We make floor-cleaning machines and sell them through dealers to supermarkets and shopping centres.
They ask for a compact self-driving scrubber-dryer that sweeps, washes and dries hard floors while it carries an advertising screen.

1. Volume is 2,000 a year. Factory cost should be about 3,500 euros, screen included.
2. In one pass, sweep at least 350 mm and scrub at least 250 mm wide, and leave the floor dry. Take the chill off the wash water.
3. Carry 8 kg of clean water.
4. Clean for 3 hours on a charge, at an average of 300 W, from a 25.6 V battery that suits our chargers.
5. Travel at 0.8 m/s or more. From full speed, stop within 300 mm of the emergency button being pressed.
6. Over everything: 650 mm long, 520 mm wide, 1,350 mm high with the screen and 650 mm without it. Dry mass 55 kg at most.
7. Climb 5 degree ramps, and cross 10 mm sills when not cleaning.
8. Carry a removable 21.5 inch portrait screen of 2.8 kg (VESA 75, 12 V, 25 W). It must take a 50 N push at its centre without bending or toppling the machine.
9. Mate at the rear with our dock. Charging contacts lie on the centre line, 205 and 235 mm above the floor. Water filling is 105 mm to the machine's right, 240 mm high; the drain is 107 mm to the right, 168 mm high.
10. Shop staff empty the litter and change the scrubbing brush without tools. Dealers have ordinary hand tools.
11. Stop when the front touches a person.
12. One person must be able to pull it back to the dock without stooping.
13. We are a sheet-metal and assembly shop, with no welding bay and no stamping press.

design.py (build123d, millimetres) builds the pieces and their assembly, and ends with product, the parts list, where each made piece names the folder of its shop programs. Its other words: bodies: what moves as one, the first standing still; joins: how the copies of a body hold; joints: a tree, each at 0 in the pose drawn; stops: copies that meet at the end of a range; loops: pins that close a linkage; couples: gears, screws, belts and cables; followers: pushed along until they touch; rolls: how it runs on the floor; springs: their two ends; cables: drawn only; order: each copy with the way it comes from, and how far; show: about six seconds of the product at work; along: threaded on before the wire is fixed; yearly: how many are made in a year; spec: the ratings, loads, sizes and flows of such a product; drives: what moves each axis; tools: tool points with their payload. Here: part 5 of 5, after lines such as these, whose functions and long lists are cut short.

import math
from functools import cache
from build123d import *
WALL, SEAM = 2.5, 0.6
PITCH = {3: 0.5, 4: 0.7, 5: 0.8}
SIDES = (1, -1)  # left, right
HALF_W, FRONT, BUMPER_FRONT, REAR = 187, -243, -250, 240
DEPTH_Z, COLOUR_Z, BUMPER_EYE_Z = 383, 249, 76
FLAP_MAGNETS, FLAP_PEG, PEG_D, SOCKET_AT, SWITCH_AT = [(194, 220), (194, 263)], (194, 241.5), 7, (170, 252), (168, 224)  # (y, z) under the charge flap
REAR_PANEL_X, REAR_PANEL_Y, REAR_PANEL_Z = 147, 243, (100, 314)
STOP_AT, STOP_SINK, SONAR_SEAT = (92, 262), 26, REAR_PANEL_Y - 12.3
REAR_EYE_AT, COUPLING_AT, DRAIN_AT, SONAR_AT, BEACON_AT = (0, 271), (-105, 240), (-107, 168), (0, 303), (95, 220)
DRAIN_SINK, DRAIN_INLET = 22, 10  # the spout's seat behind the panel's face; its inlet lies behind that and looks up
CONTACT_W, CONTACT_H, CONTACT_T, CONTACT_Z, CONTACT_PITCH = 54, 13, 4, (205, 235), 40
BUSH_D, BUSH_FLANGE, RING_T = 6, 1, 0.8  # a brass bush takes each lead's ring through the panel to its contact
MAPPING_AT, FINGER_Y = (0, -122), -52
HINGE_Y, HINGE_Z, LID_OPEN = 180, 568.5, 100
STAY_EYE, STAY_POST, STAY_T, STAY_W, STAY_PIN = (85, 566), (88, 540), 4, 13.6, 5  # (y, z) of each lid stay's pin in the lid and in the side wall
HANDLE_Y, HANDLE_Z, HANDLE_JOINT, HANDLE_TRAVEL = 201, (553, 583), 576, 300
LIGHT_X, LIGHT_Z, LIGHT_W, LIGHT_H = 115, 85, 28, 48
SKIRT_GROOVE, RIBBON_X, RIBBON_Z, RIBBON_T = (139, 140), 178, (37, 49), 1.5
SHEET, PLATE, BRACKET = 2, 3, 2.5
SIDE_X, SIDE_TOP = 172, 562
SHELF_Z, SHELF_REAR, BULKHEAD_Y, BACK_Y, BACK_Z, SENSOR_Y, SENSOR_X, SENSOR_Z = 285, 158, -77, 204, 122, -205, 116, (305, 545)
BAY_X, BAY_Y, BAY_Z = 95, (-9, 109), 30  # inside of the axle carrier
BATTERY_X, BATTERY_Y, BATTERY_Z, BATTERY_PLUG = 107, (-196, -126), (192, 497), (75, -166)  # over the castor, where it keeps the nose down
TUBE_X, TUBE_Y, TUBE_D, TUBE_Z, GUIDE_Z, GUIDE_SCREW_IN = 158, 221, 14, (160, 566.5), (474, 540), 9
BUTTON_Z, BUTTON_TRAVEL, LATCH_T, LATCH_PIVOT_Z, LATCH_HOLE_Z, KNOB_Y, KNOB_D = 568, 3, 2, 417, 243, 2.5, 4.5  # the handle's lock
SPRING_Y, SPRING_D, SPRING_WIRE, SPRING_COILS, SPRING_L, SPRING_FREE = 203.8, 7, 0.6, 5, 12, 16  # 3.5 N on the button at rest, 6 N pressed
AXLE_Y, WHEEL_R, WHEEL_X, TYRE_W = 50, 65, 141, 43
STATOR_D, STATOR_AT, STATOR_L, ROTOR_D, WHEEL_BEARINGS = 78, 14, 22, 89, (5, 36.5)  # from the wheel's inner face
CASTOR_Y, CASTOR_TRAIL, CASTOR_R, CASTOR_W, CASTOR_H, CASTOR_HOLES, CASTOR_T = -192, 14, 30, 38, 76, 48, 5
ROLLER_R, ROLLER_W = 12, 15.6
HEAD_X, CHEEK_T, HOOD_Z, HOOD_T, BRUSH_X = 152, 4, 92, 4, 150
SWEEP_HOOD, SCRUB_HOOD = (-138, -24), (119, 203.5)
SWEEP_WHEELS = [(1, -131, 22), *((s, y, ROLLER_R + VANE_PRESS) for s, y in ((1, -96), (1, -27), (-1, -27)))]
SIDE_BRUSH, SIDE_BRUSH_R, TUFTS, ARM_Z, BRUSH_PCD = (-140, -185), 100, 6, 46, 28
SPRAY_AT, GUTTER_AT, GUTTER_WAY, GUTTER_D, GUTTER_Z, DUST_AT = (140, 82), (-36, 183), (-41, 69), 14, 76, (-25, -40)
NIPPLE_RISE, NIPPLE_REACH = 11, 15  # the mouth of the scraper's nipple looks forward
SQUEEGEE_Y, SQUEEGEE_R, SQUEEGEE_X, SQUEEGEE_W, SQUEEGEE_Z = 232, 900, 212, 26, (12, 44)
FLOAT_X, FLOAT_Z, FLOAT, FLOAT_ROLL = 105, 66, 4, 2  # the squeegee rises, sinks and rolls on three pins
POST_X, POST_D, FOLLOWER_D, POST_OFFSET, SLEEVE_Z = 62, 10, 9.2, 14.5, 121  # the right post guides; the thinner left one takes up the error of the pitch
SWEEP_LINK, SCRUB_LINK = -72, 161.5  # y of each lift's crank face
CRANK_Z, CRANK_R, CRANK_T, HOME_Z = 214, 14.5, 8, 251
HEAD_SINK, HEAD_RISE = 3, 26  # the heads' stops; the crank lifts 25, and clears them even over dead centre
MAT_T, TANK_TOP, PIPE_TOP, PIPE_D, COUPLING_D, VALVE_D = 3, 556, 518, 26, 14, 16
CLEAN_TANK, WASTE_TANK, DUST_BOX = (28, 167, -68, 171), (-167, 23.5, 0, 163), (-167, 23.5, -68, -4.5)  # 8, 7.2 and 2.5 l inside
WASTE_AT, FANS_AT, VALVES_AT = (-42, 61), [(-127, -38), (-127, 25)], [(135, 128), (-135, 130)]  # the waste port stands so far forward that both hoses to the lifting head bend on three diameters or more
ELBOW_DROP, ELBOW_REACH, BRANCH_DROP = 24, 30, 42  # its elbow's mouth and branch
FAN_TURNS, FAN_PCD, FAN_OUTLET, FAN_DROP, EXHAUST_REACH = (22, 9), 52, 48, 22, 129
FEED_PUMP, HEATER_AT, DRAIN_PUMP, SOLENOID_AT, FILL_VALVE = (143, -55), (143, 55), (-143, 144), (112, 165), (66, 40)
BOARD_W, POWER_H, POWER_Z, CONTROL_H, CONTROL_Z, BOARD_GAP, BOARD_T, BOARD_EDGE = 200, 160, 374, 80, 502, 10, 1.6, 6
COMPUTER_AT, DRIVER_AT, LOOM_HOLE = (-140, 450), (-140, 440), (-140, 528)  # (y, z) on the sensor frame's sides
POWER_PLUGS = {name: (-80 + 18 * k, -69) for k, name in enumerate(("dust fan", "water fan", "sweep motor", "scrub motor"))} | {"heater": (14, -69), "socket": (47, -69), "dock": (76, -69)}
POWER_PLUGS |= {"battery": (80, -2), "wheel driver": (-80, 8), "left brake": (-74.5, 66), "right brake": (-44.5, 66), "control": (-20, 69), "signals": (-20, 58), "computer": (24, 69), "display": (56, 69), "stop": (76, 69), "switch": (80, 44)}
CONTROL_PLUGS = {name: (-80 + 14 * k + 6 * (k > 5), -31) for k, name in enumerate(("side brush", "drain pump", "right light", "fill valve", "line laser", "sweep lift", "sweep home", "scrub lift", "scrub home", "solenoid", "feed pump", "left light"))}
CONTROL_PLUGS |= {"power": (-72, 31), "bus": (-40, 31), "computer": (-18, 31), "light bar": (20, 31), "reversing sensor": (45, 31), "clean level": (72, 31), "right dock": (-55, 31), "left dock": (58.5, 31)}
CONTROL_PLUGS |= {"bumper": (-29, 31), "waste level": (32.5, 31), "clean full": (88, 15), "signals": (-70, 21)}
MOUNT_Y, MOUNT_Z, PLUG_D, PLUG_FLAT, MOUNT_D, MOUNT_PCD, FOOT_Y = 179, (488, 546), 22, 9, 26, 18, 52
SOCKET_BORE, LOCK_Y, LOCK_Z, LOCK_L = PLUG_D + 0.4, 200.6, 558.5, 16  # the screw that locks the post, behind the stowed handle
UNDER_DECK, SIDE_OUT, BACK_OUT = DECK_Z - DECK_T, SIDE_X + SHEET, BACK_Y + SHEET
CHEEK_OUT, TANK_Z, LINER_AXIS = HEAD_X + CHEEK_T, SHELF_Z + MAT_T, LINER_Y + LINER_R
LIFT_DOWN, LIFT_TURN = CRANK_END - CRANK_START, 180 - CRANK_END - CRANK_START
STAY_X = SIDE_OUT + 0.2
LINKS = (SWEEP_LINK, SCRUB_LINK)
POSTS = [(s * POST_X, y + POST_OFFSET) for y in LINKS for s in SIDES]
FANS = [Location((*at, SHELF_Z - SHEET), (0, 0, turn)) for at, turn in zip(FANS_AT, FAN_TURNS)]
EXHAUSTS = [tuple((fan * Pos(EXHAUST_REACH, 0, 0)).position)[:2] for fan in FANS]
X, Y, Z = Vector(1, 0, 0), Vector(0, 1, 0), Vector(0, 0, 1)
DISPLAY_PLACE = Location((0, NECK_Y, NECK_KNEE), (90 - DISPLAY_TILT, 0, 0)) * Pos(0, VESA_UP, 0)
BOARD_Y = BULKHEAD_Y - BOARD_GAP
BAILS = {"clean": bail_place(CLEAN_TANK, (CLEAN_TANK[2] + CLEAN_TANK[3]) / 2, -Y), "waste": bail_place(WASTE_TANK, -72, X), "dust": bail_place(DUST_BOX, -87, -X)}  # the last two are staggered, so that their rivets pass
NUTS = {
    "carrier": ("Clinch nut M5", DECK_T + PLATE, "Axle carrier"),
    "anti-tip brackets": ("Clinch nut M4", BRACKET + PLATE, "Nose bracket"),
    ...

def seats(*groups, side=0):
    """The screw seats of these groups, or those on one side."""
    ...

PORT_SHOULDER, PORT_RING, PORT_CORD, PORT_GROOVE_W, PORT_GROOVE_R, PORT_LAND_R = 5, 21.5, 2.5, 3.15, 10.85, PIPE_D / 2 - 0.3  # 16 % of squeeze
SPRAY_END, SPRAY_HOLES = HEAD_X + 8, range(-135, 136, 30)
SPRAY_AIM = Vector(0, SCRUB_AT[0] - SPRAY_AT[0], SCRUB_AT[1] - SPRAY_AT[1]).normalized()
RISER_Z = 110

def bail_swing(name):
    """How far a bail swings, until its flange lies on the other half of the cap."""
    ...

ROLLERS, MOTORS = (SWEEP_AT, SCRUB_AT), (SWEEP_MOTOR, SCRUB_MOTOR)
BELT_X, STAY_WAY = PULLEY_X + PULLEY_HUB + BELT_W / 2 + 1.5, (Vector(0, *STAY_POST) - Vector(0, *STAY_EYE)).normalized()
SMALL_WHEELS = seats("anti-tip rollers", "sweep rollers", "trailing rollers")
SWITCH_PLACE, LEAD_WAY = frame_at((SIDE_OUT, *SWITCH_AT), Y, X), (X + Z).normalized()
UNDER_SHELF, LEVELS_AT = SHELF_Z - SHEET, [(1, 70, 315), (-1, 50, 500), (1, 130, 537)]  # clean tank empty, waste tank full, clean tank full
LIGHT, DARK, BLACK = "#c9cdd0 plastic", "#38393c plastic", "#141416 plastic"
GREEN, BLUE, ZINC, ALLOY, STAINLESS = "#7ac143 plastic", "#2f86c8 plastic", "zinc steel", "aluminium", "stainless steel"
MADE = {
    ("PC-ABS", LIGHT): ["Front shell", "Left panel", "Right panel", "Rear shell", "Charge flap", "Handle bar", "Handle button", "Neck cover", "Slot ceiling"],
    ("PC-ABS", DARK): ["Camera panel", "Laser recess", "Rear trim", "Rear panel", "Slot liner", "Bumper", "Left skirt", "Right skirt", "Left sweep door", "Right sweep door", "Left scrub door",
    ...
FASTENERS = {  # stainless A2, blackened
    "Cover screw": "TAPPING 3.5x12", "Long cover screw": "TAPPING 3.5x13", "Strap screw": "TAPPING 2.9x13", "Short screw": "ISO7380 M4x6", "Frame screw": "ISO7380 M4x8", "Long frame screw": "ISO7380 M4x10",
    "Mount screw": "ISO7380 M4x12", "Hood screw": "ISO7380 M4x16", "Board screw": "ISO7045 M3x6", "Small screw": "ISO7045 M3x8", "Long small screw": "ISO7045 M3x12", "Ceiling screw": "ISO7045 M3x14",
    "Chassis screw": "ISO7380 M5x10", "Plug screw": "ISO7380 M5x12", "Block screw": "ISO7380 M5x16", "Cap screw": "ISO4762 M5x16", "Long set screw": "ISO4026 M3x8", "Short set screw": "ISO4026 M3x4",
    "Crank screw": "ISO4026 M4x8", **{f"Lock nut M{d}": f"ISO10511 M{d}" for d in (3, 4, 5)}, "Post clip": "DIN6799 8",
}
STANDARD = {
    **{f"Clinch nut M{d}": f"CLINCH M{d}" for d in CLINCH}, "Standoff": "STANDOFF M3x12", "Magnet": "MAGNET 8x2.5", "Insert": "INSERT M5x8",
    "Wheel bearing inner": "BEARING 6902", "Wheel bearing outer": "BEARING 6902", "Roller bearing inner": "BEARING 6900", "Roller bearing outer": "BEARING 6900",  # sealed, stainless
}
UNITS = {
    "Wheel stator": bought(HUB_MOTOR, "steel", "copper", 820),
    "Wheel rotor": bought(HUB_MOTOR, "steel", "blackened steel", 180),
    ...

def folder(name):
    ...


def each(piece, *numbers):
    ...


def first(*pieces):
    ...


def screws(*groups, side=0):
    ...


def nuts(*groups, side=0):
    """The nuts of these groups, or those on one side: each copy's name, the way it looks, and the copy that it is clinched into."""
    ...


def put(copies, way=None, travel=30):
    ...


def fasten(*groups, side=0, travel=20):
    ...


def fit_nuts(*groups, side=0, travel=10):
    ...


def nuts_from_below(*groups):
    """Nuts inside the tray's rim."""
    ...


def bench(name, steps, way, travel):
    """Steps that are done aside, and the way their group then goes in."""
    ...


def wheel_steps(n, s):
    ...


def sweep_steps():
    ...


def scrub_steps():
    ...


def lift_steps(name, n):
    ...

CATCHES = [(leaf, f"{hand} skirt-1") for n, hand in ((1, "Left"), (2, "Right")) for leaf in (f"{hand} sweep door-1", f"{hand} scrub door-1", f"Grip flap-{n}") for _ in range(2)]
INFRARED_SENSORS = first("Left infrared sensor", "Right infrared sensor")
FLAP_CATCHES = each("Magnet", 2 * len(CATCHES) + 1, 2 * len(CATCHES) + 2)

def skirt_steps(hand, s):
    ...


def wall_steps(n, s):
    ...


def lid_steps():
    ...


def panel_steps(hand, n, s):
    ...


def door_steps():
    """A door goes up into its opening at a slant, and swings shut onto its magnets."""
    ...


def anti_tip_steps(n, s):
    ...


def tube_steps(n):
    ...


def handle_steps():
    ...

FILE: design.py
def order():
    running_gear = [put("Axle carrier-1"), *fit_nuts("carrier"), *wheel_steps(1, 1), *wheel_steps(2, -1), put(each("Hose spigot", 3, 4), Z, 160)]
    bumper = [put("Bumper-1"), put("Bumper switch-1", -Y, 40), put("Bumper lip-1", -Y, 80), put(each("Light lens", 1, 2), -Y), put(each("Fill light", 1, 2) + INFRARED_SENSORS, Y, 25)]
    nose = [put("Nose bracket-1"), *fit_nuts("nose", "lidar bracket", "anti-tip brackets"), put(first("Castor plate", "Castor fork", "Castor wheel"), -Z, 40), *fasten("castor"),
            *anti_tip_steps(1, 1), *anti_tip_steps(2, -1), put("Depth camera-2", -Y), *fasten("bumper camera"),
            *bench("lidar", [put("Lidar bracket-1"), put("Lidar-1", Z), *fasten("lidar")], -Y, 90), *fasten("lidar bracket"), *bench("bumper", bumper, -Y, 140), *fasten("bumper tabs"),
            *({"put": screws("bumper", side=s), "path": [[0, 15, 0], [s * 60, 0, 0], [0, 0, -100]]} for s in SIDES)]
    shelf = [put("Tank shelf-1"), *fit_nuts("shelf", "top cover"), put(screws("standoffs"), Y), put("Grommet-1", Z, 10), put(each("Suction fan", 1, 2), -Z), *fasten("fans"),
             put(each("Tank coupling", 1, 2) + each("Port spigot", 1, 2, 3, 4), Z), put(each("Port O-ring", 1, 2, 3, 4), Z), put(each("Tank coupling nut", 1, 2) + ["Hose spigot-2", "Hose elbow-1"], -Z),
             put(first("Power board", "Control board"), -Y), *fasten("boards")]
    guides = [[put(f"Handle guide-{n}"), *fit_nuts("handle guides", side=s), put(f"Handle bush-{2 * n - 1}", -Z, 10), put(f"Handle bush-{2 * n}", Z, 10)] for n, s in enumerate(SIDES, 1)]
    back = [put("Back wall-1"), *fit_nuts("back wall", "rear trim", "rear panel"), *bench("guide 1", guides[0], Y, 30), *bench("guide 2", guides[1], Y, 30), *fasten("handle guides"),
            *tube_steps(1), *tube_steps(2), put("Display socket-1", -Y), *fasten("socket"), put("Display outlet-1", -Z, 230)]
    front = [put("Sensor frame-1"), *fit_nuts("sensor frame", "wheel driver"), put("Cable bush-1", X, 10), put(first("Depth camera", "Front camera", "Speaker"), -Y), *fasten("front cameras", "speaker"), put("Computer-1", X), *fasten("computer"),
             put("Wheel driver-1", -X), *fasten("wheel driver", travel=35), put("Front shell-1", -Y, 120), *fasten("shell"),
             put("Camera panel-1", -Y, 50), *fasten("camera panel"), *bench("face", [put("Face bezel-1"), put("Touchscreen-1", -Y)], -Y, 60), *fasten("bezel")]
    rear_panel = [put("Rear panel-1"), put(first("Stop button", "Fill coupling", "Drain spout", "Reversing sensor") + each("Charging contact", 1, 2), Y, 80), put(first("Stop button nut", "Fill coupling nut", "Drain spout nut"), -Y, 50),
                  put(each("Contact bush", 1, 2), -Y), put(each("Ring terminal", 1, 2), -Y), *fasten("contacts", "contact leads"), put("Rear camera-1", -Y), *fasten("rear camera")]
    tanks = [("Clean tank", [put("Tank valve-1", -Z), put("Tank valve nut-1", Z, 290)]), ("Waste tank", [put("Tank valve-2", -Z), put(["Tank valve nut-2", "Float valve-1", "Waste tank seal-1"], Z, 290)]),
             ("Dust box", [put(first("Dust filter", "Dust box seal"), Z, 180)])]
    display = [put("Neck-1"), put("Neck grommet-1", Z, 12), put("Neck post-1", -Z), *fasten("neck post"), put("Display plug-1", -Z), put("Neck foot-1", -Z), put("Display-1", Plane(DISPLAY_PLACE).z_dir), *fasten("display"), put("Neck cover-1", Y + Z, 40)]
    return [
        put("Chassis tray-1"), put(each("Post bush", 1, 2, 3, 4), Z, 15), put(each("Post bush", 5, 6, 7, 8), -Z, 15),
        put("Slot liner-1", -Y, 80), *fasten("liner"), put("Slot ceiling-1", -Y, 80), *fasten("ceiling"), *nuts_from_below("liner", "ceiling"),
        *lift_steps("sweep", 1), *lift_steps("scrub", 2),
        *wall_steps(1, 1), *wall_steps(2, -1), *fasten("tray"), *nuts_from_below("tray"),
        *bench("running gear", running_gear, -Z, 80), *fasten("carrier"), *bench("nose", nose, -Z, 80), put("Battery cradle-1", Z, 100), *fasten("nose"),
        *bench("sweep head", sweep_steps(), -Z, 220), *bench("scrub head", scrub_steps(), -Z, 220), put(each("Post clip", 1, 2, 3, 4), -X, 14), *fasten("sweep crank pin", "scrub crank pin", travel=12),
        *skirt_steps("Left", 1), *skirt_steps("Right", -1), put(each("Pump", 1, 2) + each("Solenoid valve", 1, 2) + ["Heater-1"], Z, 380), *fasten("water units"),
        {"group": "shelf", "steps": shelf}, {"put": ["@shelf"], "path": [[0, 0, 200], [0, -90, 0], [0, 0, 180]]}, *fasten("shelf"),
        {"group": "back wall", "steps": back}, {"put": ["@back wall"], "path": [[0, 2.5, 0], [0, 0, 460]]}, *fasten("back wall", "socket foot"),
        *panel_steps("Left", 1, 1), *panel_steps("Right", 2, -1),
        *bench("front", front, -Y, 180), *fasten("sensor frame"), put("Battery-1", Z, 400),
        *bench("top cover", [put("Top cover-1"), put("Mapping camera-1", -Z), *fasten("mapping camera")], Z, 50), *fasten("top cover"),
        *bench("rear shell", [put("Rear shell-1"), put("Light bar-1", -Y), put("Light strip-1", -Y)], Y, 130), *fasten("rear shell"), *bench("rear trim", [put("Rear trim-1"), put("Insert-5", Y, 12)], Z, 40), *fasten("rear trim"),
        *bench("rear panel", rear_panel, Y, 90), *fasten("rear panel", travel=45),
        put("Shelf gasket-1", Z, 300),
        *(step for name, inside in tanks for step in bench(name.lower(), [put(f"{name}-1"), *inside, put(f"{name} cap-1", Z, 45), put(f"{name} bail-1", Z), *fasten(f"{name.split()[0].lower()} bail")], Z, 300)),
        *lid_steps(), *bench("display", display, Z, 100), put("Lock screw-1", Y), *handle_steps(),
        *door_steps(), *bench("charge flap", [put("Charge flap-1"), put(FLAP_CATCHES, -X, 8)], X, 30),
    ]


# ---------------------------------------------------------------- what moves


def hinge(name, on, at, axis, **more):
    return {"name": name, "type": "hinge", "on": on, "moves": name, "at": list(at), "axis": list(axis), **more}


def slide(name, at, travel, **more):
    return {"name": name, "type": "slide", "on": "frame", "moves": name, "at": list(at), "axis": list(Z), "range": list(travel), **more}


def wheel_body(n, s):
    return [f"{piece}-{n}" for piece in ("Wheel rim", "Wheel disc", "Tyre", "Wheel rotor", "Wheel seal")] + each("Wheel bearing outer", 2 * n - 1, 2 * n) + screws("discs", side=s)


def head_bodies(name, roller, n, more):
    head, pair = name.title(), (2 * n - 1, 2 * n)
    shared = first(f"{head} hood", f"{head} cheek", f"{head} idler plate", f"{head} motor", f"{head} belt", f"{head} belt guard") + [f"{piece}-{n}" for piece in ("Lift yoke", "Guide post", "Follower post")]
    shared += [copy for piece in ("Bearing housing", "Roller bearing outer", "Post clip") for copy in each(piece, *pair)]
    return {
        f"{name} head": shared + screws(*(f"{name} {group}" for group in ("posts", "yoke", "cheek", "idler", "motor", "housings", "guard"))) + more,
        roller: [f"{roller.capitalize()}-1", *(f"{piece}-{n}" for piece in ("Drive stub", "Idler stub", "Large pulley", "Long set screw")), *each("Roller bearing inner", *pair)],
        f"{name} motor": [f"{head} motor shaft-1", f"Small pulley-{n}", f"Short set screw-{n}"],
        f"{name} lift": [f"Lift motor shaft-{n}", f"Lift crank-{n}", f"Crank screw-{n}", *screws(f"{name} crank pin")],
    }


def head_joints(name, roller, n):
    y = LINKS[n - 1]
    return [
        hinge(f"{name} lift", "frame", (0, y, CRANK_Z), -Y, range=[LIFT_DOWN, LIFT_TURN]),
        slide(f"{name} head", (*POSTS[2 * n - 1], SLEEVE_Z), (-HEAD_SINK, HEAD_RISE)),
        hinge(roller, f"{name} head", (0, *ROLLERS[n - 1]), X),
        hinge(f"{name} motor", f"{name} head", (-HEAD_X, *MOTORS[n - 1]), X),
    ]


HEADS = (("sweep", "sweeping roller", 1), ("scrub", "scrubbing roller", 2))
SMALL_WHEEL_ON = ["frame"] * 2 + ["sweep head"] * len(SWEEP_WHEELS) + ["squeegee"] * 2
BODIES = {
    "frame": ["Chassis tray-1"],
    "left wheel": wheel_body(1, 1),
    "right wheel": wheel_body(2, -1),
    "castor swivel": ["Castor fork-1"],
    "castor wheel": ["Castor wheel-1"],
    **head_bodies(*HEADS[0], first("Trash bin", "Mouth lip", "Brush arm", "Brush motor", "Hose spigot") + screws("brush arm", "brush motor", "mouth lip", "sweep rollers")),
    **head_bodies(*HEADS[1], first("Spray bar", "Push-in elbow", "Hose nipple", "Scraper") + screws("spray bar", "squeegee plate") + [name for name, *_ in nuts("squeegee plate")]),
    "squeegee": first("Squeegee plate", "Squeegee carrier", "Front blade", "Rear blade", "Front strap", "Rear strap") + each("Insert", 1, 2, 3, 4)
    + screws("squeegee", "trailing rollers", "guard rollers", "front strap", "rear strap") + [name for name, *_ in nuts("trailing rollers")],
    "side brush": first("Side brush", "Brush motor shaft", "Brush ring") + screws("side brush"),
    **{f"floor roller {n}": [f"Floor roller-{n}"] for n in range(1, len(SMALL_WHEELS) + 1)},
    **{f"guard roller {n}": [f"Guard roller-{n}"] for n in (1, 2)},
    **{f"{name} bail": [f"{tank} bail-1"] for name, tank in zip(BAILS, ("Clean tank", "Waste tank", "Dust box"))},
    "main switch": ["Main switch rocker-1"],
    "lid": ["Tank lid-1"],
    **{f"stay {n}": [f"Lid stay-{n}", *screws("stay eyes", side=s)] for n, s in enumerate(SIDES, 1)},
    "handle": first("Handle bar", "Handle grip", "Button spring") + [copy for piece in ("Handle tube", "Handle pin", "Socket pin", "Latch pin") for copy in each(piece, 1, 2)],
    "handle button": first("Handle button", "Latch plate"),
    **{f"latch {n}": [f"Latch lever-{n}"] for n in (1, 2)},
    "display lock": ["Lock screw-1"],
    "display": first("Neck", "Neck post", "Neck cover", "Neck foot", "Neck grommet", "Display", "Display plug") + screws("neck post", "display"),
}
DISPLAY_OUT, LOCK_TURNS = 520, 360 * (LOCK_L + 2) / PITCH[5]
HANDLE_UP = {"handle button": BUTTON_TRAVEL, "handle": HANDLE_TRAVEL}
JOINTS = [
    hinge("left wheel", "frame", (WHEEL_X + TYRE_W / 2, AXLE_Y, WHEEL_R), X),
    hinge("right wheel", "frame", (-WHEEL_X - TYRE_W / 2, AXLE_Y, WHEEL_R), X),
    hinge("castor swivel", "frame", (0, CASTOR_Y, CASTOR_H - 8), Z),
    hinge("castor wheel", "castor swivel", (0, CASTOR_Y + CASTOR_TRAIL, CASTOR_R), X),
    *head_joints(*HEADS[0]),
    *head_joints(*HEADS[1]),
    hinge("side brush", "sweep head", (*SIDE_BRUSH, ARM_Z), Z),
    {"name": "squeegee", "type": "turn-slide", "on": "scrub head", "moves": "squeegee", "at": [0, SCRUB_HOOD[1] + 1.5, FLOAT_Z], "axis": list(Z), "about": list(Y),
     "range": {"slide": [-FLOAT, FLOAT], "turn": [-FLOAT_ROLL, FLOAT_ROLL]}, "after": {"scrub lift": LIFT_TURN}, "holds_by": "load"},  # the floor carries it
    *(hinge(f"floor roller {k + 1}", on, p + out * ROLLER_W / 2, X) for k, (on, (p, out)) in enumerate(zip(SMALL_WHEEL_ON, SMALL_WHEELS))),
    *(hinge(f"guard roller {k + 1}", "squeegee", p + Z * 4, Z) for k, (p, _) in enumerate(seats("guard rollers"))),
    {"name": "display lock", "type": "screw", "on": "frame", "moves": "display lock", "at": [0, LOCK_Y, LOCK_Z], "axis": list(Y), "pitch": PITCH[5], "range": [0, LOCK_TURNS], "after": HANDLE_UP, "comes_out": True},
    slide("display", (0, MOUNT_Y, MOUNT_Z[1]), (0, DISPLAY_OUT), loose=True, after={**HANDLE_UP, "display lock": LOCK_TURNS}),
    hinge("lid", "frame", (0, HINGE_Y, HINGE_Z), -X, range=[0, LID_OPEN], holds_by="hand"),  # its weight keeps it shut, and open past centre on its stays
    *(hinge(f"stay {n}", "lid", (s * (SIDE_X - 2), *STAY_EYE), X) for n, s in enumerate(SIDES, 1)),
    slide("handle", (TUBE_X, TUBE_Y, sum(GUIDE_Z) / 2), (0, HANDLE_TRAVEL), holds_by="hand", after={"handle button": BUTTON_TRAVEL}),  # both levers lock it at the top; let go below that, it slides home
    {"name": "handle button", "type": "slide", "on": "handle", "moves": "handle button", "at": [0, REAR, BUTTON_Z], "axis": list(-Y), "range": [0, BUTTON_TRAVEL]},
    *(hinge(f"latch {n}", "handle", (s * TUBE_X, TUBE_Y, LATCH_PIVOT_Z), X) for n, s in enumerate(SIDES, 1)),
    *(hinge(f"{name} bail", "frame", place.origin, -place.y_dir, range=[0, bail_swing(name)], after={"lid": LID_OPEN}, holds_by="hand") for name, (place, _) in BAILS.items()),
    hinge("main switch", "frame", SWITCH_PLACE.position, -Y, range=[0, 20], holds_by=first("Main switch", "Main switch rocker")),
]


def joined(how, *pairs):
    return [[a, b, how] for a, b in pairs]


def on_piece(host, *copies):
    return [(copy, host) for copy in copies]


JOINS = [
    *joined("press", *((f"{a}-{n}", f"{b}-{n}") for n in (1, 2) for a, b in (("Wheel stator", "Wheel axle"), ("Wheel seal", "Wheel rim")))),
    *joined("press", *((f"Wheel bearing inner-{2 * n - 1}", f"Wheel axle-{n}") for n in (1, 2))),
    *joined("press", *((f"Wheel bearing outer-{n}", f"Wheel {'rim' if n % 2 else 'disc'}-{(n + 1) // 2}") for n in (1, 2, 3, 4))),
    *joined("press", *((f"Roller bearing outer-{n}", f"Bearing housing-{n}") for n in (1, 2, 3, 4))),  # and shut in between the housing's shoulder and the roller
    *joined("press", *((f"Roller bearing inner-{n}", f"{'Idler' if n % 2 else 'Drive'} stub-{(n + 1) // 2}") for n in (1, 2, 3, 4))),
    *joined("press", *((name, sheet) for name, _, sheet in nuts(*NUTS) if sheet), *on_piece("Tank shelf-1", *screws("standoffs"))),
    *joined("press", *on_piece("Squeegee carrier-1", *each("Insert", 1, 2, 3, 4)), ("Insert-5", "Rear trim-1")),  # knurled, and set in hot
    *joined("press", ("Push-in elbow-1", "Spray bar-1")),  # its toothed collet grips the tube, and an O-ring seals
    *joined("press", *((f"{pin}-{n}", f"Handle tube-{n}") for pin in ("Handle pin", "Socket pin", "Latch pin") for n in (1, 2))),
    *joined("press", *((f"Port O-ring-{n}", f"Port spigot-{n}") for n in (1, 2, 3, 4))),  # stretched on
    *joined("snap", *((f"Handle bush-{n}", f"Handle guide-{(n + 1) // 2}") for n in (1, 2, 3, 4)), ("Main switch-1", "Side wall-1"), ("Grommet-1", "Tank shelf-1"), ("Cable bush-1", "Sensor frame-1")),
    *joined("glue", *on_piece("Chassis tray-1", *each("Post bush", *range(1, 9)))),
    *joined("glue", *((f"{a}-{n}", f"{b}-{n}") for n in (1, 2) for a, b in (("Tyre", "Wheel rim"), ("Wheel rotor", "Wheel rim"), ("Wheel encoder", "Wheel stator"), ("Fill light", "Light lens"), ("Level sensor", "Side wall")))),
    *joined("glue", *on_piece("Bumper-1", "Bumper lip-1", "Bumper switch-1", *each("Light lens", 1, 2), *INFRARED_SENSORS), *on_piece("Left skirt-1", "Left rub strip-1", "Door tab-1"), ("Right rub strip-1", "Right skirt-1")),
    *joined("glue", *on_piece("Right panel-1", "Laser recess-1", "Antenna-2"), ("Antenna-1", "Left panel-1"), ("Line laser-1", "Laser recess-1"), ("Light bar-1", "Rear shell-1"), ("Light strip-1", "Light bar-1")),
    *joined("glue", ("Touchscreen-1", "Face bezel-1"), ("Reversing sensor-1", "Rear panel-1"), ("Handle grip-1", "Handle bar-1"), ("Handle button-1", "Latch plate-1"), *on_piece("Neck-1", "Neck cover-1", "Neck foot-1")),
    *joined("glue", ("Display plug-1", "Neck post-1"), ("Display outlet-1", "Display socket-1"), ("Hose spigot-1", "Sweep hood-1"), ("Hose nipple-1", "Scrub hood-1"), ("Level sensor-3", "Side wall-1")),
    *joined("glue", *on_piece("Tank shelf-1", "Shelf gasket-1", "Hose spigot-2", "Hose elbow-1", *each("Port spigot", 1, 2, 3, 4)), *on_piece("Axle carrier-1", *each("Hose spigot", 3, 4)), *on_piece("Charge flap-1", *FLAP_CATCHES)),
    *joined("glue", *((f"Magnet-{2 * k + 1 + i}", holder) for k, pair in enumerate(CATCHES) for i, holder in enumerate(pair))),
    *joined("magnet", *((f"Magnet-{2 * k + 1}", f"Magnet-{2 * k + 2}") for k in range(len(CATCHES))), *on_piece("Side wall-1", *FLAP_CATCHES)),
    *joined("rests", *on_piece("Shelf gasket-1", *first("Clean tank", "Waste tank", "Dust box")), *((f"{name} cap-1", f"{name}-1") for name in ("Clean tank", "Waste tank", "Dust box"))),  # O-rings and suction hold the last two as well
    *joined("rests", ("Float valve-1", "Waste tank-1"), ("Dust filter-1", "Dust box-1"), ("Battery-1", "Battery cradle-1"), ("Trash bin-1", "Sweep idler plate-1"), ("Trash bin-1", "Sweep cheek-1")),
]


# ---------------------------------------------------------------- cables and hoses


def cable(d, *corners, finish="black rubber"):
    """A cable along straight runs with rounded corners; a corner that isn't on the frame names its body."""
    points, bodies = [Vector(*c[:3]) for c in corners], [c[3] if len(c) > 3 else "frame" for c in corners]
    ways = [(b - a).normalized() for a, b in zip(points, points[1:])]
    halves = [0, *(math.tan(math.radians(a.get_angle(b)) / 2) for a, b in zip(ways, ways[1:])), 0]
    room = [(b - a).length / max(u + v, 1e-6) * 0.98 for a, b, u, v in zip(points, points[1:], halves, halves[1:])]
    through = [(bodies[0], points[0], ways[0])]
    for k in range(1, len(points) - 1):
        reach = halves[k] * min(5 * d, room[k - 1], room[k])
        through += [(bodies[k], points[k] - ways[k - 1] * reach, ways[k - 1]), (bodies[k], points[k] + ways[k] * reach, ways[k])]
    through.append((bodies[-1], points[-1], ways[-1]))
    spaced = [here for here, after in zip(through, through[1:]) if (after[1] - here[1]).length > 2 or here is through[0]] + through[-1:]
    return {"d": d, "finish": finish, "through": [[body, list(p), list(way)] for body, p, way in spaced]}


def from_plug(plugs, z, name, lane, down_to):
    """Out of a board's plug, forward to its lane in the front bay, and along that to a height."""
    x, up = plugs[name]
    return [(x, BOARD_Y - BOARD_T - 1, z + up), (x, lane, z + up), (x, lane, down_to)]


def power(name, lane, down_to):
    return from_plug(POWER_PLUGS, POWER_Z, name, lane, down_to)


def control(name, lane, down_to):
    return from_plug(CONTROL_PLUGS, CONTROL_Z, name, lane, down_to)


def across(run, side):
    """From a lane through the sensor frame's window, to the back of the computer or the wheel driver."""
    return [*run, (side * SENSOR_X, *run[-1][1:])]


def from_computer(x, y, z):
    """Out of the computer's upper or lower end, to a height."""
    return [(x, y, COMPUTER_AT[1] + math.copysign(62, z - COMPUTER_AT[1])), (x, y, z)]


def wheel_cable(s):
    start = [(-132, -150, DRIVER_AT[1] - 67), (-132, -150, 290), (-120, -108, 270), (108, -108, 258)] if s > 0 else [(-132, -124, DRIVER_AT[1] - 67), (-132, -124, 250)]
    slot = s * (WHEEL_X + STATOR_AT + 7)
    return cable(4, *start, (s * 112, -90, 200), (s * 112, -27, 200), (s * 112, -27, 150), (s * 104, 4, 135), (s * 104, 4, 42), (s * 101, AXLE_Y, 38), (s * 101, AXLE_Y, WHEEL_R),
                 (slot, AXLE_Y, WHEEL_R), (slot, AXLE_Y, WHEEL_R - 12.3), (slot, AXLE_Y, WHEEL_R - 22))


def to_contact(z):
    ring = Vector(CONTACT_PITCH / 2, REAR_PANEL_Y - WALL - BUSH_FLANGE - 2, z)
    return [(44, 205, z + 18), tuple(ring + LEAD_WAY * 30), tuple(ring + LEAD_WAY * 16)]


def hose_finish(d):
    return BLACK if d > 10 else "#dfe6ea plastic"


def hose(d, *corners):
    return cable(d, *corners, finish=hose_finish(d))


def free_hose(d, *ends):
    """A hose that takes its own bend between places, each a body, a point and a direction."""
    return {"d": d, "finish": hose_finish(d), "through": [[body, list(p), list(Vector(way).normalized())] for body, p, way in ends]}


SWEEP, SCRUB, SQUEEGEE = "sweep head", "scrub head", "squeegee"
DRAIN_HOSE_Y = REAR_PANEL_Y - DRAIN_SINK - DRAIN_INLET
SPRAY_LOOP = [("frame", (161, 142, 186), (1, -8, -7)), ("frame", (128, 119, 157), (-4, -1, 0)), (SCRUB, (85, 156, 145), (2, 20, -1)), (SCRUB, (123, 181, 138), (9, -3, -1))]  # one turn under the deck takes up the head's lift

product = {
    "name": "Compact autonomous scrubber-dryer with advertising display",
    "yearly": 2000,
    "pieces": {
        **{name: {"folder": folder(name), "material": material, "finish": finish} for (material, finish), names in MADE.items() for name in names},
        **{name: {"bought": size} for name, size in STANDARD.items()},
        **{name: {"bought": size, "material": "stainless steel A2", "finish": "blackened steel"} for name, size in FASTENERS.items()},
        "Stainless clinch nut M4": {"bought": "CLINCH M4", "material": "hardened stainless steel", "finish": STAINLESS},
        **{name: {"bought": size, "material": "stainless steel A2", "finish": STAINLESS} for name, size in (("Short rivet", "RIVET 4x4.5"), ("Rivet", "RIVET 4x6"))},
        "Port O-ring": {"bought": f"ORING {PORT_RING}x{PORT_CORD}", "material": "rubber EPDM", "finish": "black rubber"},
        **UNITS,
    },
    "bodies": BODIES,
    "joins": JOINS,
    "joints": JOINTS,
    "stops": [
        {"joint": "lid", "at": 0, "between": ["Tank lid-1", "Side wall-1"]},
        {"joint": "lid", "at": LID_OPEN, "between": ["Lid stay-1", *screws("stay posts", side=1)]},
        {"joint": "handle", "at": 0, "between": ["Handle bar-1", "Rear trim-1"]},
        {"joint": "handle", "at": HANDLE_TRAVEL, "between": ["Handle pin-1", "Handle bush-1"]},
        *({"joint": "handle button", "at": at, "between": ["Latch plate-1", "Handle bar-1"]} for at in (0, BUTTON_TRAVEL)),
    ],
    "loops": [
        *({"type": "slot", "between": [f"stay {n}", "frame"], "at": [s * (STAY_X + STAY_T / 2), *STAY_POST], "axis": list(X), "along": list(STAY_WAY)} for n, s in enumerate(SIDES, 1)),
        *({"type": "slot", "between": ["handle button", f"latch {n}"], "at": [s * TUBE_X, TUBE_Y + KNOB_Y, BUTTON_Z], "axis": list(X), "along": list(Z)} for n, s in enumerate(SIDES, 1)),
    ],
    "springs": [{"copy": "Button spring-1", "from": ["handle", [0, SPRING_Y, BUTTON_Z]], "to": ["handle button", [0, SPRING_Y + SPRING_L, BUTTON_Z]]}],
    "followers": [  # a head follows its crank pin until it lies on the floor; at work the crank turns on to its low end
        *({"joint": f"{name} head", "between": [f"Lift yoke-{n}", *screws(f"{name} crank pin")], "toward": -1} for name, _, n in HEADS),
    ],
    "couples": [{"follows": f"{name} motor", "drive": roller, "between": [f"Small pulley-{n}", f"Large pulley-{n}"], "belt": f"{name.title()} belt-1"} for name, roller, n in HEADS],
    "rolls": {"along": list(-Y), "wheels": [["left wheel", "Tyre-1"], ["right wheel", "Tyre-2"], ["castor wheel", "Castor wheel-1"]]},  # the heads' small rollers roll too once the brushes are pressed in
    "drives": [
        *({"joint": f"{hand} wheel", "by": [f"Wheel stator-{n}", f"Wheel rotor-{n}"], "rated": 5, "peak": 12, "speed": 880, "brake": False} for n, hand in ((1, "left"), (2, "right"))),
        {"joint": "sweeping roller", "by": first("Sweep motor", "Sweep motor shaft"), "rated": 0.45, "peak": 1.2, "speed": 6000, "brake": False},
        {"joint": "scrubbing roller", "by": first("Scrub motor", "Scrub motor shaft"), "rated": 1.1, "peak": 2.8, "speed": 4800, "brake": False},
        {"joint": "side brush", "by": first("Brush motor", "Brush motor shaft"), "rated": 0.5, "peak": 1.2, "speed": 900, "brake": False},
        *({"joint": f"{name} lift", "by": [f"Lift motor-{n}", f"Lift motor shaft-{n}"], "rated": 3.5, "peak": 7, "speed": 60, "brake": True} for name, _, n in HEADS),
    ],
    "tools": [{"on": "Clean tank-1", "at": [(CLEAN_TANK[0] + CLEAN_TANK[1]) / 2, (CLEAN_TANK[2] + CLEAN_TANK[3]) / 2, (TANK_Z + TANK_TOP) / 2], "payload_kg": 8}],
    # Battery rail: pack, 25.6 V (23 to 29.2), to four fuses on the power board: wheels 30 A, cleaning 30 A, logic 7.5 A, charge 15 A.
    #   The socket and the contacts charge with 12 A, each through diodes of its own, so the contacts are dead unless the dock feeds them.
    # Logic rail: through the main switch under the charge flap, 4 A. It feeds the converters and, through the stop button's two contacts, the coils of all drive relays: off, the pack feeds nothing.
    # Wheel rail: by its relay to the wheel driver (2 x 6 A, 15 A peak: hub motors, Hall sensors and encoders, one cable through each axle).
    #   Four more relays on the stop button's line drop with it and short each motor's three phases: stopped, switched off or flat, the robot halts from 1 m/s in 0.2 m, and only creeps on a ramp.
    # Cleaning rail: by its relay, 25 A, and a fuse each to both fans (5 A; 7.5 A), the sweep motor (2.5 A; 5 A) and the scrub motor (6 A; 10 A), which have their own drivers and take their speed from the
    #   control board, and to the heater (6.7 A; 10 A, relay of 16 A).
    #   A lead of six cores between the boards carries the four speed lines, the heater relay's drive and the stop button's sense.
    # Drive rail of the control board: by a relay on the stop button's line, the bridges of both lifts and the side brush (1.5 A each) and the MOSFETs of both pumps, both valves and the fill lights (0.3 A each).
    #   A shunt at the side brush's bridge shows a jam. Each lift finds its top by the home sensor, and counts its motor's Hall pulses (5 V, in the motor's cable) from there to the low end.
    # 12 V rails: two step-down converters on the power board, 3 A each: one for the computer, one for the display.
    # 5 V rail: step-down converter on the control board, 2 A: its controller, the home, level, dock and reversing sensors, bumper switch, line laser, light strip. Touchscreen, cameras, lidar and speaker hang on the computer's ports.
    # At work, in W: wheels 35, water fan 70, dust fan 35, scrub 55, sweep and side brush 25, heater 30 (on a fifth of the time), computer and sensors 25, display 25: 300, or 3 h. All at full power, the pack lasts 1 h.
    # The spray's valve opens for 0.3 s in every 6: the jets run at the pump's 0.8 l/min, the mean of 40 ml/min takes the clean tank from its upper sensor to its lower one in 2.8 h, and the heater can warm that by 54 K.
    # The cables to the touchscreen, the speaker and the far antenna go round the battery, so that it lifts out.
    # The ties that hold looms and hoses to the frame, and the clips on the hoses' ends, are left out
    "cables": [
        cable(8, *power("battery", -115, 545), (*BATTERY_PLUG, 545), (*BATTERY_PLUG, BATTERY_Z[1] - 10), finish="#b3261e plastic"),
        cable(6, *across(power("wheel driver", -118, 425), -1)),
        *(cable(5, *across(power(f"{hand} brake", lane, 0)[:2], -1)) for hand, lane in (("left", -115), ("right", -121))),
        wheel_cable(1),
        wheel_cable(-1),
        cable(5, *power("dust fan", -112, 228), (-111, -56, 228)),
        cable(5, *power("water fan", -112, 240), (-134, -96, 195), (-134, FANS_AT[1][1], 195), (-134, FANS_AT[1][1], 213)),
        cable(5, *power("sweep motor", -112, 245), (-82, -75, 232), (-82, -30, 215), (-82, -30, 170), (-76, -26, 112, SWEEP), (-78, -62, 112, SWEEP), (55 - HEAD_X, -62, 112, SWEEP)),
        cable(5, *power("scrub motor", -116, 262), (-60, -100, 240), (-100, -70, 194), (-100, 118, 196), (-44, 135, 215), (-44, 135, 170), (-56, 128, 112, SCRUB), (-56, 157, 112, SCRUB), (72 - HEAD_X, 157, 112, SCRUB)),
        cable(5, *power("heater", -112, 266), (80, -112, 266), (114, -85, 252), (114, -20, 235), (132, -4, 215), (132, HEATER_AT[1] - 38, 215)),
        cable(6, *power("socket", -116, 270), (104, -100, 272), (104, 130, 272), (118, *SOCKET_AT), (SIDE_OUT - 16, *SOCKET_AT)),
        cable(4, *power("dock", -116, 264), (92, -90, 264), (92, 125, 264), (48, 170, 245), *to_contact(CONTACT_Z[0])),
        cable(4, *power("dock", -111, 258), (86, -84, 258), (86, 120, 258), (44, 165, 253), *to_contact(CONTACT_Z[1])),
        cable(4, *power("stop", -120, 246), (103, -95, 246), (103, 120, 246), (STOP_AT[0], 148, STOP_AT[1]), (STOP_AT[0], REAR_PANEL_Y - STOP_SINK - 44, STOP_AT[1])),
        cable(5, *power("switch", -108, 254), (110, -80, 254), (110, 112, 252), (130, 148, 240), (134, *SWITCH_AT), (SIDE_OUT - 22, *SWITCH_AT)),
        cable(5, *power("control", -112, 0)[:2], *control("power", -112, 0)[1::-1]),
        cable(4, *power("signals", -103, 0)[:2], *control("signals", -103, 0)[1::-1]),
        cable(4, *across(power("computer", -116, 0)[:2], 1)),
        cable(5, *power("display", -120, 277), (112, -95, 277), (112, 140, 277), (60, MOUNT_Y, 258), (0, MOUNT_Y, 258), (0, MOUNT_Y, MOUNT_Z[0] - 12)),
        cable(4, *((0, y, z, "display") for y, z in ((MOUNT_Y, MOUNT_Z[0] + 20), (MOUNT_Y, 634), (150, 632), (110, 623), (16, 623), (16, 880), (52, 947), tuple(DISPLAY_PLACE.position)[1:]))),
        cable(3, *across(control("bus", -116, 480), -1)),
        cable(3, *across(control("computer", -121, 480), 1)),
        cable(3, *control("side brush", -121, 260), (-130, -114, 235), (-130, -128, 205), (-130, -128, 150), (-110, -150, 118, SWEEP), (-120, -165, 95, SWEEP), (-128, -173, 95, SWEEP)),
        cable(3, *control("drain pump", -118, 250), (-150, -100, 200), (-165, -70, 200), (-165, 150, 205), (-157, 160, 206)),
        *(cable(3, *control(f"{hand} light", -119, 244), (s * 126, -116, 238), (s * 136, -134, 205), (s * 136, -134, 134), (s * 105, -175, 126), (s * 102, -215, LIGHT_Z), (s * (LIGHT_X - 1), -235, LIGHT_Z))
          for hand, s in (("left", 1), ("right", -1))),
        *(cable(2, *control(f"{hand} dock", -122, 240), (s * 118, -118, 238), (s * 126, -127, 205), (s * 126, -127, 156), (s * 102, -153, 134), (s * 62, -190, 113), (s * 62, -211, 112)) for hand, s in (("left", 1), ("right", -1))),
        cable(3, *control("bumper", -120, 249), (124, -112, 246), (136, -125, 205), (136, -125, 140), (112, -170, 110), (LIGHT_X - 15, -200, sum(RIBBON_Z) / 2), (LIGHT_X - 15, -244.4, sum(RIBBON_Z) / 2)),
        cable(3, *control("waste level", -120, 274), (-166, -95, 268), (-167, 50, 262), (-169, 50, 300), (-167.4, 50, 363), (-169, 50, LEVELS_AT[1][2] - 15)),
        cable(3, *control("line laser", -120, 256), (-163, -95, 256), (-163, 5, 236), (-167.5, 22, 245), (-167.5, 22, 267.5)),
        cable(3, *control("clean level", -113, 268), (166, -95, 268), (168.5, 30, 268), (168.5, 45, 312), (169.5, 61, 315)),
        cable(3, *control("clean full", -118, 263), (166, -95, 263), (169, 20, 263), (169, 20, 400), (169.5, 130, 490), (169.5, 130, 522)),
        cable(3.5, *control("sweep lift", -114, 242), (112, -114, 242), (112, SWEEP_LINK - 32, CRANK_Z), (92, SWEEP_LINK - 32, CRANK_Z)),
        cable(3.5, *control("scrub lift", -118, 250), (100, -95, 238), (100, 100, 236), (108, SCRUB_LINK - 32, CRANK_Z), (92, SCRUB_LINK - 32, CRANK_Z)),
        cable(3, *control("sweep home", -112, 272), (0, SWEEP_LINK - 7, 272), (0, SWEEP_LINK - 7, HOME_Z + 5)),
        cable(3, *control("scrub home", -114, 278), (80, -85, 278), (80, 122, 278), (0, SCRUB_LINK - 7, 275), (0, SCRUB_LINK - 7, HOME_Z + 5)),

        cable(3, *control("solenoid", -114, 250), (118, -100, 242), (118, 125, 242), (SOLENOID_AT[0], 138, 222), (SOLENOID_AT[0], SOLENOID_AT[1] - 12, 222)),
        cable(3, *control("fill valve", -116, 268), (FILL_VALVE[0], -90, 268), (FILL_VALVE[0], 0, 222), (FILL_VALVE[0], FILL_VALVE[1] - 12, 222)),
        cable(3, *control("feed pump", -114, 252), (118, -95, 232), (118, -38, 206), (FEED_PUMP[0] - 14, -38, 206)),
        cable(3, *control("light bar", -121, 254), (74, -80, 252), (74, 140, 252), (70, 185, 275), (70, 190, 440), (70, 222, 460), (70, 222, 530.5), (70, REAR - WALL - 3.1, 530.5)),
        cable(3, *control("reversing sensor", -120, 260), (56, -80, 260), (56, 135, 260), (30, 175, 268), (20, 212, 278), (0, 210, SONAR_AT[1]), (0, SONAR_SEAT - 12, SONAR_AT[1])),
        cable(3, *from_computer(127, -133, 150), (102, -151, 131), (40, -165, 130), (16, -193, 128)),
        cable(3, *from_computer(131, -137, 146), (102, -155, 126), (45, -175, 120), (45, -205, 104), (42, -236, 104), (28, -236, 104), (28, -236, BUMPER_EYE_Z + 17)),
        cable(3, *from_computer(126, -170, 372), (126, -211, 372), (60, -211, DEPTH_Z + 11), (33, -211, DEPTH_Z + 11)),
        cable(3, *from_computer(121, -170, 360), (121, -211, 360), (80, -211, COLOUR_Z + 8), (25, -211, COLOUR_Z + 8)),
        cable(3, *from_computer(122, -108, 266), (116, -70, 266), (114, 140, 266), (28, 170, 258), (24, 205, REAR_EYE_AT[1]), (24, 226, REAR_EYE_AT[1])),
        cable(3, *from_computer(130, -136, 529), (16, -136, 529), (16, MAPPING_AT[1], 545), (16, MAPPING_AT[1], 562)),
        cable(3, *from_computer(130.5, -165, 366), (130.5, -211, 366), (112, -216, 378), (49, -216, 410), (49, -216, 446), (33, -216, 446)),
        cable(4, *from_computer(121, -175, 370), (121, -212, 383), (55, -211, 418), (55, -211, 480), (0, -210, 510), (0, -226.1, 510)),
        *(cable(1.5, *start, (s * 160, -160, start[-1][2]), (s * 180, -136, 520), (s * 180, -80, 520), (s * 183.5, -60, 520))
          for s, start in ((1, from_computer(125, -168, 524)), (-1, [*from_computer(125, -108, 553), (-125, -108, 553)]))),
        cable(1.5, (SIDE_X + 6, *FLAP_PEG), (140, *FLAP_PEG), (140, 192, 290), (SIDE_X - 6, 192, 290)),  # the charge flap's tether
        hose(26, (*DUST_AT, HOOD_Z + 26, SWEEP), (*DUST_AT, UNDER_SHELF - 26)),
        *(hose(26, tuple((fan * Pos(FAN_OUTLET, 0, -FAN_DROP)).position), (*at, UNDER_SHELF - FAN_DROP), (*at, BAY_Z + PLATE + 26)) for fan, at in zip(FANS, EXHAUSTS)),
        free_hose(24, (SQUEEGEE, (0, SQUEEGEE_Y, RISER_Z), (Z - Y * 0.1).normalized()), ("frame", (WASTE_AT[0], WASTE_AT[1] + ELBOW_REACH, UNDER_SHELF - ELBOW_DROP), -Y)),
        free_hose(18, (SCRUB, (GUTTER_AT[0], GUTTER_AT[1] - NIPPLE_REACH, HOOD_Z + NIPPLE_RISE), -Y), ("frame", (*WASTE_AT, UNDER_SHELF - BRANCH_DROP), Z)),
        hose(8, (*VALVES_AT[0], 261), (*VALVES_AT[0], 229), (160, 62, 245), (153, -37, 260), (151, -69, 258), (151, -69, 234)),
        hose(8, (135, -69, 234), (135, -69, 262), (143, HEATER_AT[1] - 28, 266), (143, HEATER_AT[1] - 28, 240)),
        hose(8, (143, HEATER_AT[1] + 28, 240), (143, HEATER_AT[1] + 28, 286), (114, 133, 250), (48, 143, 230), (77, SOLENOID_AT[1], 198), (SOLENOID_AT[0] - 22, SOLENOID_AT[1], 198)),
        free_hose(8, ("frame", (SOLENOID_AT[0] + 22, SOLENOID_AT[1], 198), X), *SPRAY_LOOP, (SCRUB, (SPRAY_END + 4, SPRAY_AT[0], SPRAY_AT[1] + 18), -Z)),
        hose(8, (*VALVES_AT[1], 261), (*VALVES_AT[1], 234)),
        hose(8, (-151, 130, 234), (-151, 130, 266), (-97, 187, 250), (-95, 216, 229), (DRAIN_AT[0], DRAIN_HOSE_Y, DRAIN_AT[1] + 9), (DRAIN_AT[0], DRAIN_HOSE_Y, DRAIN_AT[1] + 2)),
        hose(8, (COUPLING_AT[0], REAR_PANEL_Y - 30, COUPLING_AT[1]), (COUPLING_AT[0], 150, 242), (-60, 100, 230), (20, 100, 215), (20, FILL_VALVE[1], 198), (FILL_VALVE[0] - 22, FILL_VALVE[1], 198)),
        hose(8, (FILL_VALVE[0] + 22, FILL_VALVE[1], 198), (113, FILL_VALVE[1], 198), (106, VALVES_AT[0][1], 268), (VALVES_AT[0][0] - 3.5, VALVES_AT[0][1], 268)),  # the dock fills the clean tank by a tee at its outlet, until the top sensor shuts the valve
    ],
    "order": order(),
    "show": [
        {"move": {"roll": 300, "side brush": 1080, "sweeping roller": 1440, "scrubbing roller": 1080}, "seconds": 2.5, "steady": True},
        {"move": {"sweep lift": LIFT_TURN, "scrub lift": LIFT_TURN}, "seconds": 1},
        {"move": {"roll": 450}, "seconds": 0.8},
        {"move": {"sweep lift": 0, "scrub lift": 0, "handle button": BUTTON_TRAVEL}, "seconds": 0.7},
        {"move": {"handle": HANDLE_TRAVEL}, "seconds": 0.6},
        {"move": {"handle button": 0}, "seconds": 0.2},
    ],
    "spec": {
        "grams": 49000,
        "size": [None, 450, None],
        "volts": 25.6,
        "watts": 300,
        "run_hours": 3,
        "hot": {"Heater-1": 85},
        "mates": [["Neck-1", "VESA 75"]],
        "flows": [
            {"of": "water", "bar": 1, "in": [SPRAY_END + 4, SPRAY_AT[0], SPRAY_AT[1] + 16], "out": list(Vector(SPRAY_HOLES[0], *SPRAY_AT) + SPRAY_AIM * 3.5), "bore": 1},
            {"of": "air", "in": [0, SQUEEGEE_Y, SQUEEGEE_Z[0] + 3], "out": [0, SQUEEGEE_Y, RISER_Z - 2], "bore": 16},
            {"of": "air", "in": [*DUST_AT, HOOD_Z - 3], "out": [*DUST_AT, HOOD_Z + 24], "bore": 18},
        ],
    },
}
